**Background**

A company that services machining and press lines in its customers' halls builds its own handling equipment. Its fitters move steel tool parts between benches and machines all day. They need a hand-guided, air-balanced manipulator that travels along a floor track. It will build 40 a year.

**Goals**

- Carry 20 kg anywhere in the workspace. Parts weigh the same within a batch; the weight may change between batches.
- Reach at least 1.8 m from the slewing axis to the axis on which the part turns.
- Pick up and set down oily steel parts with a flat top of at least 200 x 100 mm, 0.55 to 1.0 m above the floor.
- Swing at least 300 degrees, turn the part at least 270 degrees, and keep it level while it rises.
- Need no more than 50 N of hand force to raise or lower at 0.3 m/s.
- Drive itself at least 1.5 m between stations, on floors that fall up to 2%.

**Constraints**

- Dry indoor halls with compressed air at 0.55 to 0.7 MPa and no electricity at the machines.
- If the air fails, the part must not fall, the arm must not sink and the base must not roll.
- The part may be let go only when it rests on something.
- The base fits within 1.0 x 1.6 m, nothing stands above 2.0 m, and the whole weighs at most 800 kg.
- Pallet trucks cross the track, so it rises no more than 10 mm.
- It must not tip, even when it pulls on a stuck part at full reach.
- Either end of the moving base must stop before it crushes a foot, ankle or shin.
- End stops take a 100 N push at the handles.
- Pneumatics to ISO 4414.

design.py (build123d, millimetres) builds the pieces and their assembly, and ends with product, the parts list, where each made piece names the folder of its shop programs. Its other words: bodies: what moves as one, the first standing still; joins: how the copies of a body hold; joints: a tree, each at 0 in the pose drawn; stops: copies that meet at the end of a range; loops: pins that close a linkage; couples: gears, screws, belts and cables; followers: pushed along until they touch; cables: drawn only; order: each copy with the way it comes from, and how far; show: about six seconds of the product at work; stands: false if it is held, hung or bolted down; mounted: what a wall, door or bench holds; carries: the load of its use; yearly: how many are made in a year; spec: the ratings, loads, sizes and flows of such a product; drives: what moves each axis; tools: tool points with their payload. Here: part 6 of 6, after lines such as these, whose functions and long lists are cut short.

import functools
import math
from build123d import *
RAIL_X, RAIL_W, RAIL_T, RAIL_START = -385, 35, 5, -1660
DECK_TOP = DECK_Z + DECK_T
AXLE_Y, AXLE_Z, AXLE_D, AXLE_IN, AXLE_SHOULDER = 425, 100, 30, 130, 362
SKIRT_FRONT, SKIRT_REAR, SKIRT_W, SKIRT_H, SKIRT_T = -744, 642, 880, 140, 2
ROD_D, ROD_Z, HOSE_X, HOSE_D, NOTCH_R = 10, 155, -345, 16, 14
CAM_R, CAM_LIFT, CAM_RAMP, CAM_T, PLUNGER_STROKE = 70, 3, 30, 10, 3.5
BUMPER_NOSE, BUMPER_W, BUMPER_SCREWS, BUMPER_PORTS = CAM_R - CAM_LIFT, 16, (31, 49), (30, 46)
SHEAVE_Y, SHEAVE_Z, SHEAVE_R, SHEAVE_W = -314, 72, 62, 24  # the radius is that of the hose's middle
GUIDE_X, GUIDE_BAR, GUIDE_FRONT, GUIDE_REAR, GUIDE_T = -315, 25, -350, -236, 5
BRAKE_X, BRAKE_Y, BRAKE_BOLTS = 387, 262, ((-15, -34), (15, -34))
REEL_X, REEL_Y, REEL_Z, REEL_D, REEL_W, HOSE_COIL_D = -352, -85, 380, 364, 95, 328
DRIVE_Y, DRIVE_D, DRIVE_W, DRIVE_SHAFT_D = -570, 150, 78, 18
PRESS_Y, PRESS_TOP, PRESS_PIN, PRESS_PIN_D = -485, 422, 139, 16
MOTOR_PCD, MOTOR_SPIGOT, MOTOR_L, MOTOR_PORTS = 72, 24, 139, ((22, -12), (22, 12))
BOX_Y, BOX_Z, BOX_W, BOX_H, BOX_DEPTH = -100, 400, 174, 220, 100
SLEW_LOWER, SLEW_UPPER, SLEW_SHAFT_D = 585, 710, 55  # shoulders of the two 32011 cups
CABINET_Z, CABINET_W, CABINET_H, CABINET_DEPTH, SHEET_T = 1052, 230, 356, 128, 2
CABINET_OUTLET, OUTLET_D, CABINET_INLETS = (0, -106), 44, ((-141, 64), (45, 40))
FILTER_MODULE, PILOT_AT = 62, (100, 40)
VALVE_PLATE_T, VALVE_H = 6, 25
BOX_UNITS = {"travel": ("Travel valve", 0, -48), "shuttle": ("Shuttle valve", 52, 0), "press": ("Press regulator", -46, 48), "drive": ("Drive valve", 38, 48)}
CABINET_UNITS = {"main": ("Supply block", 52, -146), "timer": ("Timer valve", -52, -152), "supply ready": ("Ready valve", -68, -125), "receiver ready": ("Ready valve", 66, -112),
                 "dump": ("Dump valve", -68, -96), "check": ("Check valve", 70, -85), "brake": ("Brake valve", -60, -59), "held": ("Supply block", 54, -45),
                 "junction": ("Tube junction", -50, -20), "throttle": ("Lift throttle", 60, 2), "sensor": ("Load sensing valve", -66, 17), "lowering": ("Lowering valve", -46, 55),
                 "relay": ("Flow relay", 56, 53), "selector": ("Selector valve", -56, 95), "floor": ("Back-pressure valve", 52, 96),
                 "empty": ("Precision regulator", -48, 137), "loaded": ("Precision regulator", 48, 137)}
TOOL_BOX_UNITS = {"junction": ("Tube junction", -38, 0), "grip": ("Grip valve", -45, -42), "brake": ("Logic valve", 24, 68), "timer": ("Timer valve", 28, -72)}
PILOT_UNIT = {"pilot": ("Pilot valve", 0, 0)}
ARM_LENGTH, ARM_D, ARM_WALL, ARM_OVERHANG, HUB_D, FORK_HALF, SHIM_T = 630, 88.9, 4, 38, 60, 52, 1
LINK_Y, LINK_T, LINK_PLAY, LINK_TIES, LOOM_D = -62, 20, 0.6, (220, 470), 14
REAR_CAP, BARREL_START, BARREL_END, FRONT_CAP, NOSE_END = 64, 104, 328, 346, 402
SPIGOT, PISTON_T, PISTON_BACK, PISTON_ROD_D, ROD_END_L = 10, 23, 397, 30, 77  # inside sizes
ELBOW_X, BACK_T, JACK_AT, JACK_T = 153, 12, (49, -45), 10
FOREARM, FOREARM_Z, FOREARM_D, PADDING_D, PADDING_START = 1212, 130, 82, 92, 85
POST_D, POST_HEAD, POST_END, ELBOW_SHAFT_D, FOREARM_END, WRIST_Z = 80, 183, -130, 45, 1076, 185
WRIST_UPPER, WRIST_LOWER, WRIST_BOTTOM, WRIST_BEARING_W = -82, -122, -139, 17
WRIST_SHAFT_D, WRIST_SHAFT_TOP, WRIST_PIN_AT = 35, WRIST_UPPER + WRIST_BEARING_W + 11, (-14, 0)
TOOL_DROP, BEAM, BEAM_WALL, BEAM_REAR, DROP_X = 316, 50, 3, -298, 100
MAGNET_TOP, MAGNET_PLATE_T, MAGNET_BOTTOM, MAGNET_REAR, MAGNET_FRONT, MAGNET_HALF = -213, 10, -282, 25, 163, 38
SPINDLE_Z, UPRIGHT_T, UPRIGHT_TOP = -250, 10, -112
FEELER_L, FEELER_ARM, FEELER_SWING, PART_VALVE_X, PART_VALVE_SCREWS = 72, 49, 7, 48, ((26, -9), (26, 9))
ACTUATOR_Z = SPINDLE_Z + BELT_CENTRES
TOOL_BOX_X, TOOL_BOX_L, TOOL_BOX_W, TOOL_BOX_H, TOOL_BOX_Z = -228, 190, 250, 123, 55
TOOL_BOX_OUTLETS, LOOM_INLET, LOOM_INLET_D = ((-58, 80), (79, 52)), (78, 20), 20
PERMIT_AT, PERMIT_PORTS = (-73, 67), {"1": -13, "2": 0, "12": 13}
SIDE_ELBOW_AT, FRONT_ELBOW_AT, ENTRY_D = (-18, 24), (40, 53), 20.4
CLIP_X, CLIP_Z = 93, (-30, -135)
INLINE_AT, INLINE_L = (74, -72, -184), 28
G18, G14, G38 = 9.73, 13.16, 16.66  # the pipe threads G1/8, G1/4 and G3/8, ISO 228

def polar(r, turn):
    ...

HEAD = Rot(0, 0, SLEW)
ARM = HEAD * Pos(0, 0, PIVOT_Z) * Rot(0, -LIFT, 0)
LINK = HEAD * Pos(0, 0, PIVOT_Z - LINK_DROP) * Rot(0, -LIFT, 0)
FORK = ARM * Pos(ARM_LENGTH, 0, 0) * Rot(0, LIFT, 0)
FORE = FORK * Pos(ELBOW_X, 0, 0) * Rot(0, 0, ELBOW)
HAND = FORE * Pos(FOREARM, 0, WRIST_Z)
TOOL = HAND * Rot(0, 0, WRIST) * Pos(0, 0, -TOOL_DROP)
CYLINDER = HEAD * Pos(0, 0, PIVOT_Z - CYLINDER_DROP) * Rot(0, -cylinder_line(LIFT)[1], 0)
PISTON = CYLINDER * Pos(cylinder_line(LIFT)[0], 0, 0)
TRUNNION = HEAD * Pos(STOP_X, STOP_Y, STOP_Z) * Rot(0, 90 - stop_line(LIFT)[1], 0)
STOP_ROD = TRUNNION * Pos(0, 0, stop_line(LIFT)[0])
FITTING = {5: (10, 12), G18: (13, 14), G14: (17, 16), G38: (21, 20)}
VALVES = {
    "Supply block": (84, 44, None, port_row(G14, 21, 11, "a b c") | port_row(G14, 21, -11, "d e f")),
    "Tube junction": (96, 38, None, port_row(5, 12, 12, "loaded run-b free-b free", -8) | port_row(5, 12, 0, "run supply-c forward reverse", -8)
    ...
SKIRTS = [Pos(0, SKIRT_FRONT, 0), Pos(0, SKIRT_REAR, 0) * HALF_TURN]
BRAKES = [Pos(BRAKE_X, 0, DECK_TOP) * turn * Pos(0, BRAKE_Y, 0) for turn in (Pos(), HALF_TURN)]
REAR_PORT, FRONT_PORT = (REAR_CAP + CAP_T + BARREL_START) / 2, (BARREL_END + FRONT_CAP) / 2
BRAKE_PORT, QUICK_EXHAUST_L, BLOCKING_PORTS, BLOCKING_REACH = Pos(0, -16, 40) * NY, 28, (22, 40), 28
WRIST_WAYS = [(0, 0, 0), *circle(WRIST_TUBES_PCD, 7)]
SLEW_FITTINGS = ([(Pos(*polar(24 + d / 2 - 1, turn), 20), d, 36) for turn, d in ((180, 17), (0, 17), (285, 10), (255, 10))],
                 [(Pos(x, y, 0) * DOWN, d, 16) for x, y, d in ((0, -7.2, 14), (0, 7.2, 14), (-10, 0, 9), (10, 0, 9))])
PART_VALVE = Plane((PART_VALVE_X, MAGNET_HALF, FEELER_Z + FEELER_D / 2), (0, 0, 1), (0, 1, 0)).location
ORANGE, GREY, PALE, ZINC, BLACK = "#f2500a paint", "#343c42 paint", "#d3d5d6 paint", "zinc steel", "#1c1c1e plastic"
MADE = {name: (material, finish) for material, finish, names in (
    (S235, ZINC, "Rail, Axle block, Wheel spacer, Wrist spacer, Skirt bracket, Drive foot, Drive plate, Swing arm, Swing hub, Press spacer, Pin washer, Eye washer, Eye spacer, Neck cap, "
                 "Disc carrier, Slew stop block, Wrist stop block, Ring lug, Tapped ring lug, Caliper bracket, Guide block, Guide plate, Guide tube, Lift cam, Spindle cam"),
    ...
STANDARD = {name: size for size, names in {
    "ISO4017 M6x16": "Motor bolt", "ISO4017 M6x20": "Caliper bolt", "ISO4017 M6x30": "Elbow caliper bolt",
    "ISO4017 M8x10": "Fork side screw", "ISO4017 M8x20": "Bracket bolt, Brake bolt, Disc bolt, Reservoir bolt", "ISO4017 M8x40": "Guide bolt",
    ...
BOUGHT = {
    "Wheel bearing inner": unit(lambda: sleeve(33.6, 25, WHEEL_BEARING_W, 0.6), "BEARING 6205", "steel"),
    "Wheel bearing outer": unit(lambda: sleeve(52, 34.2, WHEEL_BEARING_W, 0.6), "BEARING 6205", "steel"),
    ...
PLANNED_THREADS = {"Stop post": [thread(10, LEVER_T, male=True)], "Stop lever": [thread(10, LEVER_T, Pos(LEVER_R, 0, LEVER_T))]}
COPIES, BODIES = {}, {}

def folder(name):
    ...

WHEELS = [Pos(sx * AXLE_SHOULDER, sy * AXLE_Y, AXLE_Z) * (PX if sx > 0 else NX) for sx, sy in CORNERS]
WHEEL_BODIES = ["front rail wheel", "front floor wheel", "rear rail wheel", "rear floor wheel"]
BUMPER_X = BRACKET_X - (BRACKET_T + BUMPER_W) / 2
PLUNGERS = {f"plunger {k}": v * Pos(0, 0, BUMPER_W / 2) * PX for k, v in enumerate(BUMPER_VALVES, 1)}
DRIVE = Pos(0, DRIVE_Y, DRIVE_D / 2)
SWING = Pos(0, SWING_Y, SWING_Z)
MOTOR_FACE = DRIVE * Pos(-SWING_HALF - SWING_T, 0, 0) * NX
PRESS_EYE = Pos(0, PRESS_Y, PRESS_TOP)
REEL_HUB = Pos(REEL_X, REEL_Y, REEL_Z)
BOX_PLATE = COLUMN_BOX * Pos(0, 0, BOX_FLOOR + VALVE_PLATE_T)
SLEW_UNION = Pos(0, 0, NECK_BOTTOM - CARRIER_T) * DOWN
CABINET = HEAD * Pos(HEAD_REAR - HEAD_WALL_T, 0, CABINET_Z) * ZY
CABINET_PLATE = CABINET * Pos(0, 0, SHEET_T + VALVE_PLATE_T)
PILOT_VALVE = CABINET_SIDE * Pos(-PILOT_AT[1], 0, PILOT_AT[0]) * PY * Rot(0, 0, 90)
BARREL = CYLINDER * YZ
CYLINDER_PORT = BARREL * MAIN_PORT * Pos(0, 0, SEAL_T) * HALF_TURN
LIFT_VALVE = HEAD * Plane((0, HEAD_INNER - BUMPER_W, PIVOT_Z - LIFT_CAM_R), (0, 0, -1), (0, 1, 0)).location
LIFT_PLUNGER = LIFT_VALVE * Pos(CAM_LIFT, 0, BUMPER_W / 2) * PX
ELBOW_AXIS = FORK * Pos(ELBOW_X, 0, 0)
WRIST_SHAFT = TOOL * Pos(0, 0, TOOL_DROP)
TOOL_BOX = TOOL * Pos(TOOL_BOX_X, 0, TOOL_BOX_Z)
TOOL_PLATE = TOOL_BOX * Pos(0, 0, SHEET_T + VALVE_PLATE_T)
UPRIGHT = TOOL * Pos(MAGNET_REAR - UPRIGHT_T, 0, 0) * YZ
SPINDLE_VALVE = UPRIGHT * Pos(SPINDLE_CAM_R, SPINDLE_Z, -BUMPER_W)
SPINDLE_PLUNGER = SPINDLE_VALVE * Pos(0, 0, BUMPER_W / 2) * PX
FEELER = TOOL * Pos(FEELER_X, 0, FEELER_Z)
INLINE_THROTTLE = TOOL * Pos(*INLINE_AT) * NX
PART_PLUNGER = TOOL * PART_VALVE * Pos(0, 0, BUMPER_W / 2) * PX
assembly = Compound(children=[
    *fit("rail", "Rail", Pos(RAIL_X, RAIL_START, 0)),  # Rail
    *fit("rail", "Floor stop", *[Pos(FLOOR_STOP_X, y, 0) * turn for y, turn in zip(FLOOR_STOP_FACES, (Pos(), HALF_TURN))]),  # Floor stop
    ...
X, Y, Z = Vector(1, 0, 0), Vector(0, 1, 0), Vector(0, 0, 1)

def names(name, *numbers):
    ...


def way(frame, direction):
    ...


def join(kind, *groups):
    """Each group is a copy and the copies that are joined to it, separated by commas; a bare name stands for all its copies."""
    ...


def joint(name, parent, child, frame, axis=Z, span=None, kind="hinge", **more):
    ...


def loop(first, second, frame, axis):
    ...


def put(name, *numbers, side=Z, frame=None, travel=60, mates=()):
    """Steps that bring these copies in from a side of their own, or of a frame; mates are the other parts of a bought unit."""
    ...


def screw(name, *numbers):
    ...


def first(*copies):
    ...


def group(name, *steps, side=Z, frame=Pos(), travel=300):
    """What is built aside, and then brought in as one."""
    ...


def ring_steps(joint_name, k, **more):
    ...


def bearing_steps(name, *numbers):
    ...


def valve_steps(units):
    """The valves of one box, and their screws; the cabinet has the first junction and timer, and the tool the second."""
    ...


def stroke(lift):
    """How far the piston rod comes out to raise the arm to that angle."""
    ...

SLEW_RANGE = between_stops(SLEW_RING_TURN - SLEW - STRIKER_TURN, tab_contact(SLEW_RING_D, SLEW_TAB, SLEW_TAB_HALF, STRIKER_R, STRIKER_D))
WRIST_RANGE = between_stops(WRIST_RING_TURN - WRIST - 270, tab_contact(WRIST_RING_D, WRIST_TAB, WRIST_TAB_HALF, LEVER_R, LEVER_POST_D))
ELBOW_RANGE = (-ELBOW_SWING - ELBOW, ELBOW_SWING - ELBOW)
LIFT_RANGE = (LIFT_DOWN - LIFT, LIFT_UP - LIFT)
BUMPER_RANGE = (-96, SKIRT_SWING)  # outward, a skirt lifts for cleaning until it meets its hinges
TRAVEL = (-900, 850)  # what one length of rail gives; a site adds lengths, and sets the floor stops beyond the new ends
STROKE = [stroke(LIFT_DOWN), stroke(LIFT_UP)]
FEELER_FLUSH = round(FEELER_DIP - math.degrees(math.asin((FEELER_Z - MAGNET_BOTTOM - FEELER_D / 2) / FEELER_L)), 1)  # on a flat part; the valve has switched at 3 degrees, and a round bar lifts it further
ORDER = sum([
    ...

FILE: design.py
    group("elbow and forearm", first("Elbow back-1"),
          group("elbow housing", first("Elbow housing-1"), put("Elbow rib", 1), put("Elbow rib", 2, side=-Z), put("Elbow caliper tab", side=X), side=X, frame=FORK),
          put("Jack lug"), put("Elbow stop", side=Y), put("Elbow buffer", travel=20), screw("Buffer screw"), put("Grease nipple", 5, travel=8), bearing_steps("Elbow bearing", 1), put("Elbow seal"),
          group("forearm", first("Elbow post-1"), put("Disc flange", side=-Z, travel=220), put("Stop guard", side=-Z, travel=220), put("Elbow dog", side=-Z, travel=30),
                put("Forearm tube", side=X), put("Post finger", side=X), put("Forearm end"), put("Wrist plate", side=X), put("Wrist gusset", side=X),
                put("Elbow brake disc", side=-Z, travel=220), screw("Elbow disc screw"), [{"put": ["Padding-1"], "in_place": "wound"}]),
          bearing_steps("Elbow bearing", 2), put("Elbow shield"), put("Elbow tab washer"), put("Elbow lock nut"), put("Post bush"),
          put("Brake caliper", 3, side=X), screw("Elbow caliper bolt"), put("Level shim", side=-Z),
          group("fork", first("Fork front-1"), put("Fork side", 1), put("Fork side", 2, side=-Z), put("Fork rib", side=-Z, travel=30), put("Link stud", side=-Z, travel=45), put("Fork plug"), side=-X, frame=FORK, travel=120),
          put("Fork washer", travel=10), screw("Fork bolt"), screw("Jack nut"), screw("Jack screw"), put("Link washer"),
          group("link", first("Levelling link-1"), put("Lined bush", 1, 2), side=-Y, frame=FORK, travel=30), put("Pin washer", 13), screw("Pin screw", 13),
          side=X, frame=ARM, travel=720),
    put("Bearing shim", 3, 4, frame=Pos(), travel=80), put("Fork pin", travel=130), put("Pin washer", 11, 12), screw("Pin screw", 11, 12),
    put("Link pin", side=-Z, travel=75), put("Pin washer", 9, 10, travel=8), screw("Pin screw", 9, 10), put("Reservoir", side=-Y), put("Safety valve", travel=12), put("Drain valve", travel=12),
    [{"put": ["Reservoir bolt-1"], "path": [way(HEAD, 80 * Y), way(HEAD, 120 * X)]}], [{"put": ["Reservoir bolt-2"], "path": [way(HEAD, 28 * Y), way(HEAD, 120 * X)]}],
    screw("Fork side screw"), put("Elbow cover", side=X, travel=150), screw("Cover screw"), put("Post cap"), [{"put": [tie], "in_place": "tied"} for tie in names("Tube tie")],
    group("cabinet", first("Cabinet-1"), put("Cabinet nut", travel=5), put("Cabinet grommet", side=-Z), put("Small grommet", 1, 2, side=-Z),
          group("cabinet valves", first("Cabinet valve plate-1"), valve_steps(CABINET_UNITS), put("Exhaust throttle", travel=12), put("Lowering throttle", travel=12), frame=CABINET, travel=140),
          valve_steps(PILOT_UNIT), put("Filter unit", side=Y, mates=["Shut-off knob", "Regulator knob"]), screw("Filter screw"), put("Port elbow", 3, travel=12), frame=CABINET, travel=100),
    screw("Cabinet screw"), put("Cabinet door", side=-Z), screw("Door screw"),
    group("wrist", first("Wrist housing-1"), screw("Wrist jack screw"), ring_steps("Wrist", 2, side=-Z, travel=60), put("Wrist collar", side=-Z), screw("Collar set screw"),
          put("Wrist bearing outer", 2, mates=["Wrist bearing inner"]), put("Wrist spacer", travel=130), put("Wrist bearing outer", 1, mates=["Wrist bearing inner"], travel=100),
          put("Wrist brake disc", side=-Z), screw("Wrist disc screw"),
          put("Wrist shaft", side=-Z, travel=130), put("Wrist tab washer", travel=80), put("Wrist lock nut", travel=80), side=X, frame=HAND),
    screw("Wrist bolt"), screw("Wrist nut", 1, 2, 4, 5, 6), [{"put": ["Wrist nut-3"], "path": [way(HAND, -17 * Z), way(HAND, -44 * X), way(HAND, -130 * Z)]}],
    put("Wrist union stator", travel=80, mates=["Wrist union rotor"]), screw("Union screw", 5, 6, 7, 8),
    put("Wrist guard", side=-Z, travel=90), screw("Guard screw"),
    group("stop lever", first("Stop lever-1"), put("Stop post"), side=-Z, travel=100), screw("Lever set screw"),
    group("platform", first("Tool platform-1"), put("Tool socket"), put("Tool cheek", side=-Y), put("Platform grommet", side=-Z), put("Caliper bracket", side=Y), screw("Caliper bracket screw"), side=-Z, travel=100),
    screw("Socket screw"), put("Wrist caliper", side=X), screw("Caliper bolt", 5, 6), screw("Trim screw"), put("Trim nut", travel=40),
    group("tool frame", first("Tool beam-1"), put("Pivot sleeve"), put("Handle sleeve"), put("Drop post", side=X), put("Post flange", side=-Z), put("Bar arm", side=Y), put("Control bar", side=-Z), put("Beam plug", side=-Z),
          group("handle", first("Handle-1"), put("Handle cheek", side=X), put("Grip", side=-Z, travel=240), side=-X, frame=TOOL, travel=80),
          screw("Handle bolt"), screw("Handle nut"), put("Lever valve", side=-Z, travel=250), screw("Lever valve screw"), put("Travel control", side=-Z, travel=200), put("Bar clip", side=-Z, travel=260),
          put("Pendant", side=-Z, travel=230, mates=["Pendant cover", "Stop button"]), screw("Control set screw"), put("Bar plug", side=-Z),
          group("saddle", first("Box saddle-1"), put("Saddle sleeve")),
          group("tool box", first("Tool box-1"), put("Small grommet", 3, 4, side=-Z), put("Loom grommet", side=-Z), put("Entry plug", side=-Z),
                group("tool valves", first("Tool valve plate-1"), valve_steps(TOOL_BOX_UNITS), travel=130), screw("Tool plate screw"),
                put("Permit valve", frame=Pos(), travel=80), screw("Permit valve screw"),
                put("Conduit elbow"), put("Conduit nut", travel=15), put("Lid pillar"), screw("Pillar screw", 1, 2)),
          put("Saddle clamp", side=-Z), screw("Saddle screw"), screw("Saddle nut"), put("Tool box lid", side=-Z, travel=90), screw("Pillar screw", 3, 4), side=-Z, travel=200),
    screw("Trim pivot bolt"), screw("Trim pivot nut"),
    group("magnet", first("Magnet-1", "Magnet spindle-1"), put("Magnet cap"), screw("Magnet cap screw"), put("Part valve", mates=["Part plunger"]),
          put("Feeler guide", side=-Z), screw("Part valve screw"), put("Part feeler", side=-X, travel=90),
          group("magnet foot", first("Magnet plate-1"), put("Magnet stub"), put("Stub flange")), screw("Magnet screw"),
          group("actuator", first("Actuator plate-1"), put("Vane actuator", mates=["Actuator shaft"]), put("Actuator washer"), screw("Actuator screw", 3, 4), side=-X, frame=TOOL, travel=70), screw("Actuator screw", 1, 2),
          put("Spindle cam", side=-Z), screw("Spindle cam screw"), put("Cam valve", 2, side=-Z, mates=["Cam plunger"]), screw("Spindle valve screw"),
          put("Pulley key", side=Y, travel=5), put("Magnet pulley", side=-Z), put("Actuator pulley", side=-Z), put("Pulley set screw", travel=26), [{"put": ["Timing belt-1"], "in_place": "wound"}],
          put("Belt guard", side=-Z), screw("Belt guard screw"), side=-Z, travel=100),
    screw("Post flange screw"), put("Conduit clip", side=-Y), screw("Clip screw", 3, 4), put("Trim weight", side=X), put("Weight washer"), screw("Weight screw"), put("Actuator throttle", side=-Y, frame=TOOL),
], [])


def rolled(travel):
    """The trolley so far along the rail, with its wheels and the reel that pays out the hose."""
    wheels = {"friction wheel": DRIVE_D, "reel": -HOSE_COIL_D, "sheave": 2 * SHEAVE_R, **{name: 2 * (AXLE_Z - RAIL_T if "rail" in name else AXLE_Z) for name in WHEEL_BODIES}}
    return {"travel": travel, **{name: round(-math.degrees(2 * travel / d)) for name, d in wheels.items()}}


def tube(d, *stations, finish="black rubber"):
    """An air line through stations: a body, its frame, and then points with their directions."""
    return {"d": d, "finish": finish, "through": [[body, list((frame * Pos(p[:3])).position), way(frame, Vector(p[3:]).normalized())] for body, frame, *points in stations for p in points]}


def turned(point):
    """The same point of a tube, passed the other way."""
    return *point[:3], *[-v for v in point[3:]]


def arch(a, b, top):
    """Points of a tube that leaves a, crosses at the height top, and enters b; each end gives the direction in which it faces."""
    run = Vector(b[0] - a[0], b[1] - a[1])
    rise, fall = (min((top - end[2]) * end[5] / run.length, 0.5) for end in (a, b))
    shares = [rise, 1 - fall] if rise + fall < 0.9 else [0.5]
    return [a, *[(a[0] + share * run.X, a[1] + share * run.Y, top, *run) for share in shares if 0 < share < 1], turned(b)]


def ports_of(units):
    """The mouths of the valves' fittings, each under its valve's part in the circuit and its port."""
    return {f"{name} {label}": [(x + px, y + py, VALVE_H + FITTING[size][1], *UP)] for name, (kind, x, y) in units.items() for label, (px, py, size) in VALVES[kind][3].items()}


def circuit(body, plate, ends, *rows):
    """The tubes of one box. A row gives the diameter, both ends and the height over the plate; an end is a point in the box, and the stations that lead on from it."""
    tubes = []
    for d, a, b, top in rows:
        (start, *before), (stop, *beyond) = ends[a], ends[b]
        back = [(carrier, frame, *map(turned, points[::-1])) for carrier, frame, *points in before[::-1]]
        tubes.append(tube(d, *back, (body, plate, *arch(start, stop, top)), *beyond))
    return tubes


def floor_way(hole, x, y, *stations):
    """An end that leaves its box by a grommet in the floor."""
    return [(hole[0] + x, hole[1] + y, -VALVE_PLATE_T, *UP), *stations]


def loom_way(body, plate, hole, x, y, *stations):
    """The loom's end, which stands straight up from its grommet to the height of the junction's fitting."""
    x, y = hole[0] + x, hole[1] + y
    return [(x, y, VALVE_H + FITTING[G14][1], *UP), (body, plate, (x, y, -VALVE_PLATE_T, 0, 0, -1)), *stations]


def column_way(k, x, y):
    """From the column box to a fitting of the slew union's stator."""
    place, _, length = SLEW_FITTINGS[0][k]
    return floor_way((0, 0), x, y, ("trolley", FLOOR, (x, -62, BOX_Z + y, 0, 1, 0)), ("trolley", SLEW_UNION * place, (0, 0, length, 0, 0, -1)))


def spindle_way(k):
    """Down the slew spindle to a fitting of the union's rotor."""
    x, y, _ = SLEW_FITTINGS[1][k][0].position
    return "head", HEAD, (0.7 * x, -0.7 * y, 830, 0, 0, -1), (x, -y, 563, 0, 0, -1)


def under_box(x, z, *stations):
    """An end that leaves the column box by one of its lower grommets."""
    return [(x, -BOX_H / 2, z, 0, 1, 0), *stations]


def bumper_tail(end, side, k):
    """From port k of a bumper valve down to the deck, and along it to where the tubes cross the trolley."""
    y, x, across = BUMPER_NOSE + BUMPER_PORTS[k], 218 + 6 * k, (455, 340)[end] + 6 * k
    return [(side * BUMPER_X, y, ROD_Z + 28, *UP), (side * 236, y + 3, ROD_Z + 44, -side, 0.2, 0), (side * 220, y + 8, ROD_Z + 24, 0, 0.1, -1), (side * x, y + 55, DECK_TOP + 2, 0, 1, 0),
            (side * x, across - 40, DECK_TOP + 2, 0, 1, 0), (side * (x - 40), across, DECK_TOP + 2, -side, 0, 0)]


def bumper_way(end, back):
    """From the column box to the first bumper valve of a skirt, or to the second."""
    s, side = 5 * back, -1 if back else 1
    front = [(50 - s, -230, 190, 0, -1, -1.2), (50 + 45 * side, -283, DECK_TOP + 2, side, 0, 0)]
    rear = [(-140 + s, -170 - s, 190, -1, 0, -0.2), (-215 + s, -90, 134, 0, 1, 0), (-195 + s, 250, 134, 0, 1, 0), (-110, 296, DECK_TOP + 2, 1, 0, 0) if back else (-165, 282, 100, 0.1, 0.1, -1)]
    return under_box((47 - s, -42 - s)[end], 49, ("trolley", FLOOR, *(front, rear)[end]), ("trolley", SKIRTS[end], *map(turned, bumper_tail(end, side, 1)[::-1])))


def pilot_way(label, y, z, top):
    """Through the cabinet's wall to a port of the pilot valve."""
    (up, out), (mouth,) = CABINET_INLETS[1], ports_of(PILOT_UNIT)["pilot " + label]
    return [(-97 - z, up + 10 + 1.5 * y, 50, *UP), ("head", CABINET, (-CABINET_W / 2, up + y, out + z, -1, 0, 0)), ("head", PILOT_VALVE, *arch((PILOT_AT[0] - up - y, z, 8, *UP), mouth, top))]


def cam_valve_way(k, x, y):
    """From the cabinet, behind the cylinder's pin, to port k of the lift cam's valve."""
    return outlet(x, y, ("head", HEAD, (-38 + 7 * k, 45, 962 - 6 * k, 0, 1, 0.3), (-47 + 5 * k, 98, 1030, 0, 0.2, 1)),
                  ("head", LIFT_VALVE, (BUMPER_PORTS[k] + 19 - 5 * k, 47 - 5 * k, BUMPER_W / 2, -1, 0, 0)), valve_port("head", LIFT_VALVE, k))


def pendant_way(turn):
    """Into the pendant's conduit."""
    (along, up), (x, z) = SIDE_ELBOW_AT, polar(4.2, turn)
    return [(along + 2 * x, -96 - z, 32, *UP), ("tool", TOOL_BOX, (along + x, 14 - TOOL_BOX_W / 2, up + z, 0, -1, 0))]


def magnet_way(y, z):
    """Into the conduit to the magnet."""
    return [(TOOL_BOX_L / 2 - 14, FRONT_ELBOW_AT[0] + y, FRONT_ELBOW_AT[1] - SHEET_T - VALVE_PLATE_T + z, -1, 0, 0)]


def wrist_core(x, y):
    """From a fitting of the wrist union's rotor through the funnel of the shaft, to where the cores lie together."""
    mouth = WRIST_SHAFT_TOP + 4
    return tube(4, ("tool", WRIST_SHAFT, (x, y, mouth, 0, 0, -1), (0.5 * x, 0.5 * y, mouth - 20, 0, 0, -1), (0.5 * x, 0.5 * y, WRIST_UPPER, 0, 0, -1)))


def valve_port(body, valve, k, way=-1):
    """The mouth of port k of a plunger valve."""
    return body, valve, (BUMPER_PORTS[k], 28, BUMPER_W / 2, 0, way, 0)


def on_sheave(turn):
    y, z = polar(SHEAVE_R, turn)
    return SHEAVE_X, SHEAVE_Y + y, SHEAVE_Z + z, 0, -z, y


FLOOR, UP, SHEAVE_X = Pos(), (0, 0, 1), GUIDE_X - (SHEAVE_W + 1) / 2
outlet = functools.partial(floor_way, CABINET_OUTLET)

# Air is the only supply
# Supply   Hose, reel and slew union lead to the lockable shut-off valve and the filter, with no branch before them. The main block feeds the tool, the trolley (through the dump
#          valve) and the check valve. Behind that lie the receiver, with its drain, and the held block, which feeds only the balance and the arm's brakes.
# Stop     "Run" air comes through the pendant's latching stop button and feeds every hand control. The button, the shut-off or a burst hose takes it away. Then the dump valve vents
#          the trolley, whose spring brakes close; the blocking valve shuts the cylinder's port; the slew and elbow calipers close. The permanent magnet keeps its load.
# Start    Run air reaches the blocking valve through both ready valves, the timer and the pilot valve. So the port opens only a second after supply and receiver have both passed
#          0.52 MPa, when the relay stands at the balance pressure; it shuts again if either sags below 0.49 MPa, or if the cylinder's feed tube bursts.
# Service  The gauge on the rear head shows the air that the blocking valve traps. The bleed valve beside it lets the arm down onto its stop, and then empties the cylinder.
# Brakes   The lever valve sends run air either to "free", which lets the four calipers off, or to the rocker: the trolley travels only with the arm parked.
# Travel   Each pilot of the rocker passes both bumper valves of its skirt, and either one cuts and vents it. It shifts the travel valve and, through the shuttle valve,
#          the drive valve, which presses the friction wheel down and lets the wheel brakes off. Each brake empties through a quick exhaust of its own.
# Balance  The selector hands the relay 0.37 MPa empty or 0.47 MPa loaded, set for the part in hand. The way from the relay to the cylinder is G3/8 and 12 mm, with no throttle:
#          it costs the hand 7 N at 0.3 m/s. The needles lie in the relay's feed and exhaust, where the relay makes up for them until they choke, at 0.5 m/s with the load.
# Grip     Both pendant buttons take their air from the enabling button under the other hand. "Loaded" passes the spindle cam's valve and then the part valve,
#          so it needs the magnet's own spindle fully on and a part against the feeler; a missed or lost part, or a broken belt, leaves the empty pressure.
# Release  The button shifts the lowering valve, which cuts off the relay and lets the arm sink at 0.1 m/s. Hanging, even the bare tool keeps 0.37 MPa in the cylinder; only on a support
#          does the pressure fall, to the back-pressure valve's 0.28 MPa. Below 0.33 MPa the load sensing valve sends "permit", unless the cylinder's port is shut or the lift cam
#          finds the arm on its own lower stop. After a second of button and permit together, the grip valve turns the magnet off. A broken tube gives no permit.
BOX_ENDS = {
    **ports_of(BOX_UNITS), "union up": column_way(0, -4.2, 0), "union down": column_way(1, 5, 0), "union forward": column_way(2, 1, 6), "union reverse": column_way(3, 1, -6),
    "reel": [(-BOX_W / 2, 0, 55, 1, 0, 0), ("trolley", FLOOR, (-135, -118, 385, 0, 1, -0.5), (-112, -20, 290, 0, 0.3, -1), (-190, -5, 205, -1, -0.1, 0), (-256, -66, 330, 0, -0.4, 1), (-292, REEL_Y, REEL_Z, -1, 0, 0))],
    **{f"motor {name}": under_box(-45 + 4.2 * s, 58, ("trolley", FLOOR, (-85 + 4.5 * s, -260, 228, -0.5, -1, -0.1), (-182 + 4.5 * s, -450, 205, -0.4, -1, -0.15)),
                                  ("carrier", MOTOR_FACE, (x + 22, y, MOTOR_L + 16, -1, 0, 0))) for name, s, (x, y) in zip(("forward", "reverse"), (1, -1), MOTOR_PORTS)},
    "wheel up": under_box(41.5, 58, ("trolley", FLOOR, (22, -270, 200, 0, -1, 0)), ("press cylinder", FLOOR, (16, -447, 258, 0, -1, 0))),
    "wheel down": under_box(48.5, 58, ("trolley", FLOOR, (34, -255, 210, 0, -1, 0)), ("press cylinder", FLOOR, (24, -447, 378, 0, -1, 0))),
    "front brake": [(38.7, BOX_H / 2, 55, 0, -1, 0)], "rear brake": [(51.3, BOX_H / 2, 55, 0, -1, 0)],
    "front bumper in": bumper_way(0, False), "front bumper out": bumper_way(0, True), "rear bumper in": bumper_way(1, False), "rear bumper out": bumper_way(1, True)}
TROLLEY_TUBES = [
    tube(HOSE_D, ("rail", FLOOR, (-332, -1750, 8, 0, 1, 0)),
         ("trolley", FLOOR, (HOSE_X, SKIRT_FRONT, 8, 0, 1, 0), (-331, -520, 8, 0.05, 1, 0), on_sheave(-90), on_sheave(-40), on_sheave(14), (-344, -293, 225, -0.05, -0.1, 1), (HOSE_X, -252, 375, 0, 0.2, 1)),
         finish="#1560c8 rubber"),
    *circuit("trolley", BOX_PLATE, BOX_ENDS,
             (10, "reel", "union up", 48), (8, "union down", "press 1", 80), (8, "press 1b", "travel 1", 64), (6, "press 2", "drive 1", 60),
             (4, "union forward", "front bumper in", 56), (4, "front bumper out", "travel 14", 58), (4, "travel 14b", "shuttle 3", 52), (8, "travel 4", "motor forward", 62),
             (4, "union reverse", "rear bumper in", 48), (4, "rear bumper out", "travel 12", 52), (4, "travel 12b", "shuttle 1", 54), (8, "travel 2", "motor reverse", 62),
             (4, "shuttle 2", "drive 14", 62), (6, "drive 4", "wheel down", 58), (6, "drive 2", "wheel up", 84), (6, "drive 4b", "front brake", 58), (6, "drive 4c", "rear brake", 58)),
    # from the first bumper valve of each skirt to the second
    *[tube(4, ("trolley", skirt, *bumper_tail(end, 1, 0), *map(turned, bumper_tail(end, -1, 0)[::-1]))) for end, skirt in enumerate(SKIRTS)],
    # the conduits of the front and the rear wheel brake
    tube(12, ("trolley", FLOOR, (38.7, -165, 510, *UP), (56, -128, 542, 0.5, 1, 0), (78, -70, 480, 0.1, 0.3, -1), (84, -28, 330, 0, 0.1, -1), (150, -29, 143, 1, 0, 0),
              (238, -29, 143, 1, 0, 0), (275, -29, 108, 0.2, 0, -1), (312, -29, 73, 1, 0, 0), (332, -29, 73, 1, 0, 0), (BRAKE_X, -110, 78, 0, -1, 0.1)),
         ("trolley", BRAKES[1] * BRAKE_PORT, (0, 0, QUICK_EXHAUST_L, 0, 0, -1))),
    tube(12, ("trolley", FLOOR, (51.3, -165, 510, *UP), (70, -130, 542, 0.5, 1, 0), (93, -70, 480, 0.1, 0.5, -1), (98, 30, 330, 0, 0.2, -1), (165, 40, 137, 1, 0, 0),
              (255, 40, 137, 1, 0, 0), (335, 55, 76, 1, 0.5, -0.4), (BRAKE_X, 140, 82, 0, 1, 0.2)),
         ("trolley", BRAKES[0] * BRAKE_PORT, (0, 0, QUICK_EXHAUST_L, 0, 0, -1))),
]

CABINET_ENDS = {
    **ports_of(CABINET_UNITS), "pilot 1": pilot_way("1", 2.2, 1.5, 54), "pilot 2": pilot_way("2", -2.2, 1.5, 59), "pilot 12": pilot_way("12", 0, -2.5, 50),
    "filter": [(-CABINET_W / 2, CABINET_INLETS[0][0], 56, 1, 0, 0), ("head", HEAD, (-150, 166, 890, -1, 0.4, -0.7), (-205, 168, 845, -1, -0.1, 0), (-260, 146, 980, *UP), (-221, 146, 1020, 1, 0, 0))],
    "receiver": outlet(14.5, -1.5, ("head", HEAD, (-12, -50, 938, 0.5, -1, -0.2), (10, -105, 925, 0, -1, 0), (10, -135, 925, 0, -1, 0))),
    "union down": outlet(-5, -14, ("head", HEAD, (-14, 2, 895, 0.4, -0.1, -1)), spindle_way(1)),
    "union forward": outlet(-11, -8, ("head", HEAD, (-20, 13, 900, 0.3, 0, -1)), spindle_way(2)),
    "union reverse": outlet(-5, -6, ("head", HEAD, (-5, 4, 902, 0.4, 0, -1)), spindle_way(3)),
    # both tubes of the blocking valve hang in a loop beside the cylinder, which leaves them slack through the whole lift
    "blocking 1": outlet(6, -11, ("head", HEAD, (-4, -42, 916, 0.8, -0.85, -0.22)), ("cylinder", CYLINDER_PORT, (70, 42, 33, 0, -1, -0.25), (BLOCKING_REACH, 0, BLOCKING_PORTS[0], -1, 0, 0))),
    "blocking 12": outlet(3, -2, ("head", HEAD, (6, -40, 892, 1, -0.8, -0.3)), ("cylinder", CYLINDER_PORT, (60, 32, 47, 0, -1, -0.2), (BLOCKING_REACH, 0, BLOCKING_PORTS[1], -1, 0, 0))),
    "lift valve in": cam_valve_way(0, -10, 11), "lift valve out": cam_valve_way(1, -14, 6),
    "rear slew caliper": outlet(-16, -2, ("head", HEAD, (-12, 90, 935, 0, 1, -0.2), (-12, 122, 927, 0, 1, -0.3), (-70, 130, 835, -1, -0.8, -0.3), (-184, 0, 781, 0, 0, -1))),
    "far slew caliper": outlet(-3, 1, ("head", HEAD, (4, -44, 926, 0.1, -1, -0.1), (-14, -100, 915, 0, -1, 0), (-16, -122, 912, -0.2, -1, -0.3), (-52, -150, 860, 0, 0, -1), (-32, -181, 781, 0, 0, -1))),
    "elbow caliper": outlet(-3, 14, ("head", HEAD, (-20, -22, 976, 0.7, -1, 0.1), (28, -74, 966, 1, -0.4, 0), (92, -94, 1020, 0.6, 0, 1)), ("link", LINK, *[(x, -84.2, -7.5, 1, 0, 0) for x in LINK_TIES], (540, -104, -10, 1, -0.4, 0)),
                            ("fork", FORK, (30, -130, -98, 1, -0.2, 0), (ELBOW_X, -159, 40, *UP))),
    # eight cores to the wrist union: supply, run, free, forward, reverse, loaded, lower and permit
    "wrist union": loom_way("head", CABINET_PLATE, CABINET_OUTLET, 7, 9, ("head", HEAD, (-18, -36, 962, 0.7, -1, 0.2), (22, -88, 980, 1, -0.4, 0.6), (72, -95, 1040, 0.8, 0, 1)),
                          ("link", LINK, *[(x, -89.3, 2.8, 1, 0, 0) for x in LINK_TIES]), ("fork", FORK, (10, -105, -135, 1, 0, -0.4), (110, -28, -180, 1, 0.8, 0), (ELBOW_X, 0, POST_END - 4, *UP)),
                          ("forearm", FORE, (0, 0, FOREARM_Z - 42, *UP), (42, 0, FOREARM_Z, 1, 0, 0), (1000, 0, 138, 1, 0, 0)),
                          ("forearm", HAND, (-130, 0, -46, 1, 0, 0), (-94, 0, -9, *UP), (-57, 0, 28, 1, 0, 0), (-36, 0, 28, 1, 0, 0)))}
HEAD_TUBES = [
    # slew union to the shut-off valve
    tube(8, ("head", HEAD, (-83, 146, 998, 0, 0, -1), (-40, 160, 925, 1, 0, -0.6), (6, 120, 908, 0, -1, 0), (6, 75, 906, 0, -1, -0.1)), spindle_way(0)),
    *circuit("head", CABINET_PLATE, CABINET_ENDS,
             (8, "filter", "main d", 74), (4, "main c", "junction supply", 54), (8, "main b", "dump 1", 68), (8, "dump 2", "union down", 66), (8, "main f", "check 1", 66),
             (8, "check 2", "held d", 66), (8, "held f", "receiver", 80), (LOOM_D, "junction loom", "wrist union", 82), (4, "junction run", "dump 12", 86),
             (4, "junction run-b", "supply ready 1", 82), (4, "main a", "supply ready 12", 54), (4, "supply ready 2", "receiver ready 1", 62), (4, "throttle 1b", "receiver ready 12", 60),
             (4, "receiver ready 2", "timer 1", 50), (4, "timer 2", "pilot 1", 86), (4, "sensor 12b", "pilot 12", 64), (4, "pilot 2", "sensor 1", 64), (4, "sensor 1b", "blocking 12", 70),
             (4, "junction forward", "union forward", 66), (4, "junction reverse", "union reverse", 98),
             (6, "held a", "brake 1", 64), (4, "junction free", "brake 12", 70), (4, "brake 2", "rear slew caliper", 52), (4, "brake 2b", "far slew caliper", 52), (4, "brake 2c", "elbow caliper", 52),
             (4, "held b", "empty 1", 84), (4, "held c", "loaded 1", 54), (4, "empty 2", "selector 3", 110), (4, "loaded 2", "selector 1", 52),
             (4, "junction loaded", "selector 12", 84), (4, "selector 2", "relay 12", 52),
             (8, "held e", "throttle 1", 66), (8, "throttle 2", "relay 1", 66), (12, "relay 2", "lowering 1", 92), (12, "lowering 2", "blocking 1", 112),
             (4, "junction lower", "lowering 12", 68), (6, "lowering 3", "floor 1", 58), (4, "lowering 2b", "sensor 12", 80), (4, "sensor 2", "lift valve in", 50), (4, "lift valve out", "junction permit", 50)),
]
CONDUIT_END = (CLIP_X - 2, -45, -159, -0.1, -0.9, -1)
TOOL_ENDS = {
    **ports_of(TOOL_BOX_UNITS), **{f"permit {label}": [(82, PERMIT_AT[0] + y, 84, *UP)] for label, y in PERMIT_PORTS.items()},
    "wrist union": loom_way("tool", TOOL_PLATE, LOOM_INLET, 0, 0, ("tool", TOOL, (-118, 18, 32.5, 1, 0, 0), (-62, 17, 32.5, 1, 0, 0), (-32, 10, 33, 1, -0.4, 0), (0, 0, 66, *UP), (0, 0, TOOL_DROP + WRIST_UPPER, *UP))),
    "wrist caliper": floor_way(TOOL_BOX_OUTLETS[1], 0, 0, ("tool", TOOL, (-122, 66, 33, 1, 0.5, 0), (40, 86, 42, 1, -0.2, 0), (78, 76, 100, 0, 0.2, 1), (17, 101, 143, -1, 0, 0))),
    **{name: pendant_way(60 * k) for k, name in enumerate(("release button-b", "stop button in", "grip button", "buttons in", "stop button out", "release button"))},
    **{name: floor_way(TOOL_BOX_OUTLETS[0], *polar(3.45, 72 * k)) for k, name in enumerate(("rocker reverse", "rocker forward", "lever in", "enabling button", "lever free"))},
    "actuator on": magnet_way(0, 4.5), "actuator off": magnet_way(-2.5, 0), "part valve out": magnet_way(2.5, 0)}
TOOL_TUBES = [
    *[wrist_core(x, y) for x, y, _ in WRIST_WAYS],
    *circuit("tool", TOOL_PLATE, TOOL_ENDS,
             (LOOM_D, "wrist union", "junction loom", 86), (4, "junction supply", "stop button in", 60), (4, "stop button out", "junction run", 112),
             (4, "junction run-b", "lever in", 72), (4, "lever free", "junction free-b", 50), (4, "rocker forward", "junction forward", 56), (4, "rocker reverse", "junction reverse", 54),
             (4, "junction supply-c", "brake 1", 60), (4, "junction free", "brake 14", 52), (6, "brake 2", "wrist caliper", 58),
             (4, "enabling button", "buttons in", 60), (4, "junction supply-b", "grip 1", 110), (4, "grip button", "grip 14", 62), (4, "grip 4", "actuator on", 56), (4, "grip 2", "actuator off", 56),
             (4, "part valve out", "junction loaded", 70), (4, "release button", "junction lower", 50),
             (4, "release button-b", "permit 1", 98), (4, "junction permit", "permit 12", 98), (4, "permit 2", "timer 1", 98), (4, "timer 2", "grip 12", 52)),
    # the conduit to the magnet; its cores go to both sides of the actuator, and the "on" side comes back through the spindle cam's valve and the part valve
    tube(16, ("tool", TOOL, (-107, FRONT_ELBOW_AT[0], 62, 0, 0, -1), (-52, 52, 8, 1, 0.1, 0), (35, 62, 30, 1, 0, 0.3), (94, 12, 56, 0, -1, 0), (CLIP_X - 1, -38, 4, 0, 0, -1),
              (CLIP_X - 1, -38, -100, 0, 0, -1), (CLIP_X - 1, -38, -140, 0, 0, -1), CONDUIT_END)),
    tube(4, ("tool", TOOL, CONDUIT_END, (68, -58, -174, -1, 0.2, -0.1), (37, -21, -173, 0, 0.7, 0.7))),
    tube(4, ("tool", TOOL, CONDUIT_END), ("tool", INLINE_THROTTLE, (0, 0, 0, *UP), (0, 0, INLINE_L, *UP)), ("tool", TOOL, (28, -68, -160, 0, 0.3, 1), (34, -26, -102, 0, 1, 0), (34, -4, -120, 0, 0.2, -1))),
    tube(4, ("tool", TOOL, (32, -21, -173, 0, -0.7, -0.7), (31, -14, -200, 0, 1, -0.4), (31, 26, -203, 0, 1, 0), (22, 50, -203, -1, 0.5, 0)), valve_port("tool", SPINDLE_VALVE, 0)),
    tube(4, valve_port("tool", SPINDLE_VALVE, 1, 1), ("tool", TOOL, (26, 69, -203, 1, 0, 0), (94, 62, -222, 0.1, -0.4, -1)), valve_port("tool", TOOL * PART_VALVE, 0)),
    tube(4, ("tool", TOOL, CONDUIT_END, (60, -54, -196, -1, 0.4, -0.2), (37, -24, -203, 0, 1, -0.1), (37, 30, -203, 0, 1, 0.1), (54, 48, -200, 1, 0, 0), (74, 46, -199, 1, 0, 0), (89, 46, -212, 0, 0, -1)),
         valve_port("tool", TOOL * PART_VALVE, 1)),
    # the pendant's conduit
    tube(16, ("tool", TOOL, (-246, -151, 33, 0, 0, -1), (-274, -125, -30, 0, 0, -1), (-274, -125, -62, 0, 0, -1))),
    # five cores to the lever valve, and five on to the rocker and the enabling button
    tube(11, ("tool", TOOL_BOX, (*TOOL_BOX_OUTLETS[0], SHEET_T, 0, 0, -1)), ("tool", TOOL, (-278, 100, -42, 0, 0, -1))),
    tube(11, ("tool", TOOL, (-290, 82, -56, -1, -0.5, 0), (-320, 78, -88, 0.1, 0.5, -1), (-285, 100, -130, 0.35, 0.2, -1))),
]

product = {
    "name": "Pneumatic floor sliding manipulator arm",
    "yearly": 40,
    "pieces": {
        **{name: {"folder": folder(name), "material": material, "finish": finish, **({"threads": PLANNED_THREADS[name]} if name in PLANNED_THREADS else {})}
           for name, (material, finish) in MADE.items()},
        **{name: {"bought": size, "finish": ZINC} for name, size in STANDARD.items()},
        **{name: words for name, (_, words) in BOUGHT.items()}},
    "bodies": BODIES,
    "joins": [
        # MAG fillet welds; TIG on the stop rings and, in stitches, on the stainless skirts; the sleeves are welded round their ends and dressed to length
        *join("weld", "Column tube-1, Column foot, Column flange, Column gusset, Box bracket", "Column foot-1, Column gusset", "Reel post-1, Reel post foot, Reel plate",
              "Swing hub-1, Swing arm", "Skirt-1, Skirt rod-1, Skirt cam-1, Skirt cam-2", "Skirt-2, Skirt rod-2, Skirt cam-3, Skirt cam-4", "Guide plate-1, Guide block, Guide tube", "Slew neck-1, Neck flange",
              *[f"Slew stop ring-{k}, Slew stop block, Ring lug-1, Tapped ring lug-1" for k in (1, 2)],
              *[f"Wrist stop ring-{k}, Wrist stop block, Ring lug-2, Tapped ring lug-2" for k in (1, 2)],
              "Head base-1, Slew spindle, Slew striker, Slew caliper tab, Head side, Head far side, Head front, Head rear",
              "Head side-1, Head front, Head rear, Pivot boss-2, Pin boss-2", "Head far side-1, Head front, Head rear, Pivot boss-1, Pin boss-1, Pin boss-3",
              "Head front-1, Outer stop lug, Inner stop lug", "Arm tube-1, Root hub, Fork hub, Arm lug, Stop stub", "Cylinder hub-1, Cylinder ear", "Rear cap-1, Cylinder ear",
              "Fork front-1, Fork side, Fork rib", "Fork rib-1, Fork side-1", "Elbow stop-1, Elbow rib-1, Elbow back", "Disc flange-1, Stop guard, Elbow dog", "Elbow back-1, Elbow rib, Jack lug", "Elbow housing-1, Elbow rib", "Elbow rib-1, Elbow caliper tab",
              "Elbow post-1, Disc flange, Forearm tube, Post finger", "Forearm end-1, Forearm tube, Wrist plate, Wrist gusset", "Wrist plate-1, Wrist gusset",
              "Tool platform-1, Tool socket, Tool cheek", "Tool beam-1, Drop post, Bar arm, Pivot sleeve, Handle sleeve", "Drop post-1, Post flange", "Bar arm-1, Control bar-1", "Bar arm-2, Control bar-2",
              "Handle-1, Handle cheek", "Box saddle-1, Saddle sleeve", "Magnet stub-1, Stub flange, Magnet plate"),
        *join("press", "Press pin-1, Swing arm", "Swing arm-2, Motor bush", "Swing hub-1, Swing bush", "Slew neck-1, Slew bearing cup, Slew seal", "Elbow housing-1, Elbow bearing cup, Elbow seal",
              "Root hub-1, Arm bearing cup-1, Arm bearing cup-2", "Fork hub-1, Arm bearing cup-3, Arm bearing cup-4", "Wrist housing-1, Wrist bearing outer",
              *[f"{wheel}, Wheel bearing outer-{2 * k + 1}, Wheel bearing outer-{2 * k + 2}" for k, wheel in enumerate(("Rail wheel-1", "Floor wheel-1", "Rail wheel-2", "Floor wheel-2"))],
              "Levelling link-1, Lined bush-1, Lined bush-2", "Cylinder hub-1, Lined bush-3, Lined bush-4", "Cylinder nose-1, Rod bush, Rod wiper, Piston buffer", "Cabinet-1, Cabinet nut",
              "Column tube-1, Column bush", "Slew spindle-1, Spindle bush", "Link stud-1, Fork rib, Fork side-1", "Fork side-2, Fork plug", "Elbow post-1, Post cap, Post bush", "Handle-1, Grip",
              "Control bar-1, Bar plug-1", "Control bar-2, Bar plug-2", "Tool beam-1, Beam plug", "Reel post-1, Post plug"),
        *join("snap", "Tool box-1, Entry plug"),
        *join("clamp", "Slew neck-1, Slew stop ring-1", "Wrist housing-1, Wrist stop ring-1", "Skirt-1, Hose sleeve", "Control bar-1, Bar clip"),
        *join("tie", "Levelling link-1, Tube tie"),
        *join("glue", "Forearm tube-1, Padding")],
    "joints": [
        joint("travel", "rail", "trolley", Pos(RAIL_X, 0, RAIL_T), Y, TRAVEL, "slide", lifts_off=True),
        *[joint(body, "trolley", body, Pos(w.position), X) for body, w in zip(WHEEL_BODIES, WHEELS)],
        joint("carrier", "trolley", "carrier", SWING, -X, (0, 5)),
        joint("friction wheel", "carrier", "friction wheel", DRIVE, X),
        joint("press swing", "trolley", "press cylinder", PRESS_EYE, X, (-3, 3)),
        joint("press stroke", "press cylinder", "press rod", PRESS_EYE * Pos(0, 0, -190), Z, (0, 8), "slide"),  # 8 of its 25 mm; the floor ends the rest
        joint("reel", "trolley", "reel drum", REEL_HUB, X),
        joint("sheave", "trolley", "sheave", Pos(SHEAVE_X, SHEAVE_Y, SHEAVE_Z), X),
        # the skirts hang plumb by their weight, and an obstacle pushes them in
        *[joint(body, "trolley", body, skirt * Pos(0, 0, ROD_Z), X, BUMPER_RANGE, holds_by="load") for body, skirt in zip(("front bumper", "rear bumper"), SKIRTS)],
        *[joint(body, "trolley", body, place, Z, (0, PLUNGER_STROKE), "slide") for body, place in PLUNGERS.items()],
        # slew, elbow and wrist are upright and are turned by hand; slew and wrist go all round once their stop rings are off
        joint("slew", "trolley", "head", Pos(0, 0, SLEW_UPPER), Z, SLEW_RANGE),
        joint("cylinder swing", "head", "cylinder", CYLINDER, -Y, (-32, 35)),
        joint("cylinder stroke", "cylinder", "piston", CYLINDER * Pos(NOSE_END - 27, 0, 0), X, STROKE, "slide"),
        joint("lift", "head", "arm", ARM, -Y, LIFT_RANGE),
        joint("lift plunger", "head", "lift plunger", LIFT_PLUNGER, Z, (-CAM_LIFT, PLUNGER_STROKE - CAM_LIFT), "slide"),
        joint("fork", "arm", "fork", FORK, Y, LIFT_RANGE),
        joint("link", "head", "link", LINK * Pos(0, LINK_Y - LINK_T / 2, 0), -Y, LIFT_RANGE),
        joint("trunnion", "head", "trunnion", TRUNNION, Y, (-8, 8)),
        joint("stop rod", "trunnion", "stop rod", TRUNNION, Z, (-48, 62), "slide"),
        joint("elbow", "fork", "forearm", ELBOW_AXIS, Z, ELBOW_RANGE),
        joint("wrist", "forearm", "tool", HAND * Pos(0, 0, WRIST_UPPER), Z, WRIST_RANGE),
        joint("feeler", "tool", "feeler", FEELER, -Y, (0, FEELER_SWING), holds_by="load"),
        joint("part plunger", "tool", "part plunger", PART_PLUNGER, Z, (0, PLUNGER_STROKE), "slide"),
        joint("spindle plunger", "tool", "spindle plunger", SPINDLE_PLUNGER, Z, (0, PLUNGER_STROKE), "slide"),
        joint("actuator", "tool", "actuator shaft", UPRIGHT * Pos(0, ACTUATOR_Z, 25), Z, (0, 90)),
        joint("magnet", "tool", "magnet spindle", UPRIGHT * Pos(0, SPINDLE_Z, 25), Z)],
    "loops": [loop("link", "fork", LINK * Pos(ARM_LENGTH, LINK_Y - LINK_T / 2, 0), Y), loop("piston", "arm", PISTON, Y), loop("stop rod", "arm", STOP_ROD, Y),
              loop("press rod", "carrier", Pos(0, PRESS_Y, PRESS_PIN), X)],
    "stops": [
        *[{"joint": "slew", "at": a, "between": ["Slew striker-1", "Slew stop ring-1"]} for a in SLEW_RANGE],
        *[{"joint": "elbow", "at": a, "between": ["Elbow dog-1", f"Elbow buffer-{k}"]} for k, a in enumerate(ELBOW_RANGE, 1)],
        *[{"joint": "feeler", "at": a, "between": ["Part feeler-1", "Feeler guide-1"]} for a in (0, FEELER_SWING)],
        *[{"joint": "wrist", "at": a, "between": ["Stop post-1", "Wrist stop ring-1"]} for a in WRIST_RANGE],
        {"joint": "cylinder stroke", "at": STROKE[0], "between": ["Stop nut-1", "Trunnion-1"]},
        {"joint": "cylinder stroke", "at": STROKE[1], "between": ["Piston-1", "Piston buffer-1"]},
        {"joint": "front bumper", "at": BUMPER_RANGE[1], "between": ["Skirt-1", "Skirt bracket-1"]},
        {"joint": "rear bumper", "at": BUMPER_RANGE[1], "between": ["Skirt-2", "Skirt bracket-3"]}],
    "followers": [
        *[{"joint": f"plunger {k}", "between": [f"Bumper plunger-{k}", f"Skirt cam-{k}"], "toward": -1} for k in (1, 2, 3, 4)],
        {"joint": "lift plunger", "between": ["Cam plunger-1", "Lift cam-1"], "toward": -1},
        {"joint": "spindle plunger", "between": ["Cam plunger-2", "Spindle cam-1"], "toward": -1},
        {"joint": "part plunger", "between": ["Part plunger-1", "Part feeler-1"], "toward": -1}],
    "couples": [{"follows": "magnet", "drive": "actuator", "between": ["Magnet pulley-1", "Actuator pulley-1"], "belt": "Timing belt-1"}],
    "drives": [
        # the press cylinder's 1560 N on half the wheel's lever, and the carrier's weight, hold the friction wheel down with 850 N, which its pull changes by 95 N either way
        # at a friction of 0.8 it grips for 600 N and more: the loaded trolley takes 240 N to start on the level, and 590 N up a ramp of 5%
        # its brake is the pair of shoe brakes at the floor wheels
        # the speed is the motor's own; the travel throttles are locked at 0.15 m/s, from which the trolley stops in 25 mm, 15 of them while the valves switch; a skirt gives 37 mm at ankle height
        {"joint": "friction wheel", "by": ["Air motor-1", "Air motor shaft-1"], "rated": 45, "peak": 48, "speed": 384, "brake": True},
        # 63 mm bore on an 85 mm lever, at 0.5 and 0.6 MPa
        {"joint": "carrier", "by": ["Press cylinder-1", "Press cylinder rod-1"], "rated": 130, "peak": 155, "speed": 20},
        # 100 mm bore at 0.6 MPa, 0.7 MPa at most; on its 160 mm lever it lifts the level arm with 750 N m; its brake is the blocking valve in its port, which traps the air
        {"joint": "cylinder stroke", "by": ["Cylinder barrel-1", "Piston-1"], "rated": 4700, "peak": 5500, "speed": 125, "brake": True},
        {"joint": "actuator", "by": ["Vane actuator-1", "Actuator shaft-1"], "rated": 10, "peak": 11, "speed": 180}],
    "tools": [{"on": "Magnet-1", "at": list((TOOL * Pos(DROP_X, 0, MAGNET_BOTTOM)).position), "payload_kg": 20}],
    "carries": [{"on": ["Magnet-1"], "newtons": 200}],
    "cables": TROLLEY_TUBES + HEAD_TUBES + TOOL_TUBES,
    "order": ORDER,
    "show": [
        {"move": {**rolled(-250), "cylinder stroke": stroke(-26)}, "seconds": 1.7},
        {"move": {"feeler": FEELER_FLUSH}, "seconds": 0.2},
        {"move": {"actuator": 90}, "seconds": 0.5},
        {"move": {"cylinder stroke": stroke(24), "slew": 80, "elbow": -50, "wrist": -90}, "seconds": 1.8},
        {"move": rolled(0), "seconds": 1.7},
        {"move": {"cylinder stroke": stroke(-16)}, "seconds": 1},
        {"move": {"actuator": 0}, "seconds": 0.5},
        {"move": {"feeler": 0, "cylinder stroke": stroke(-8)}, "seconds": 0.3}],
    "stands": False,
    "mounted": ["Rail-1", "Floor stop-1", "Floor stop-2"],  # by six countersunk M6 floor anchors, and two M10 ones for each stop, which are left out; the trolley stands on its wheels by its own weight
    "spec": {
        "grams": 599000,
        "loads": [{"in": "Cylinder barrel-1", "bar": 7}],
        "flows": [{"of": "air", "bar": 6, "in": list((BARREL * Pos(0, -38, REAR_PORT)).position), "out": list((BARREL * Pos(0, 0, BARREL_START + SPIGOT + 20)).position), "bore": 9}]},
}
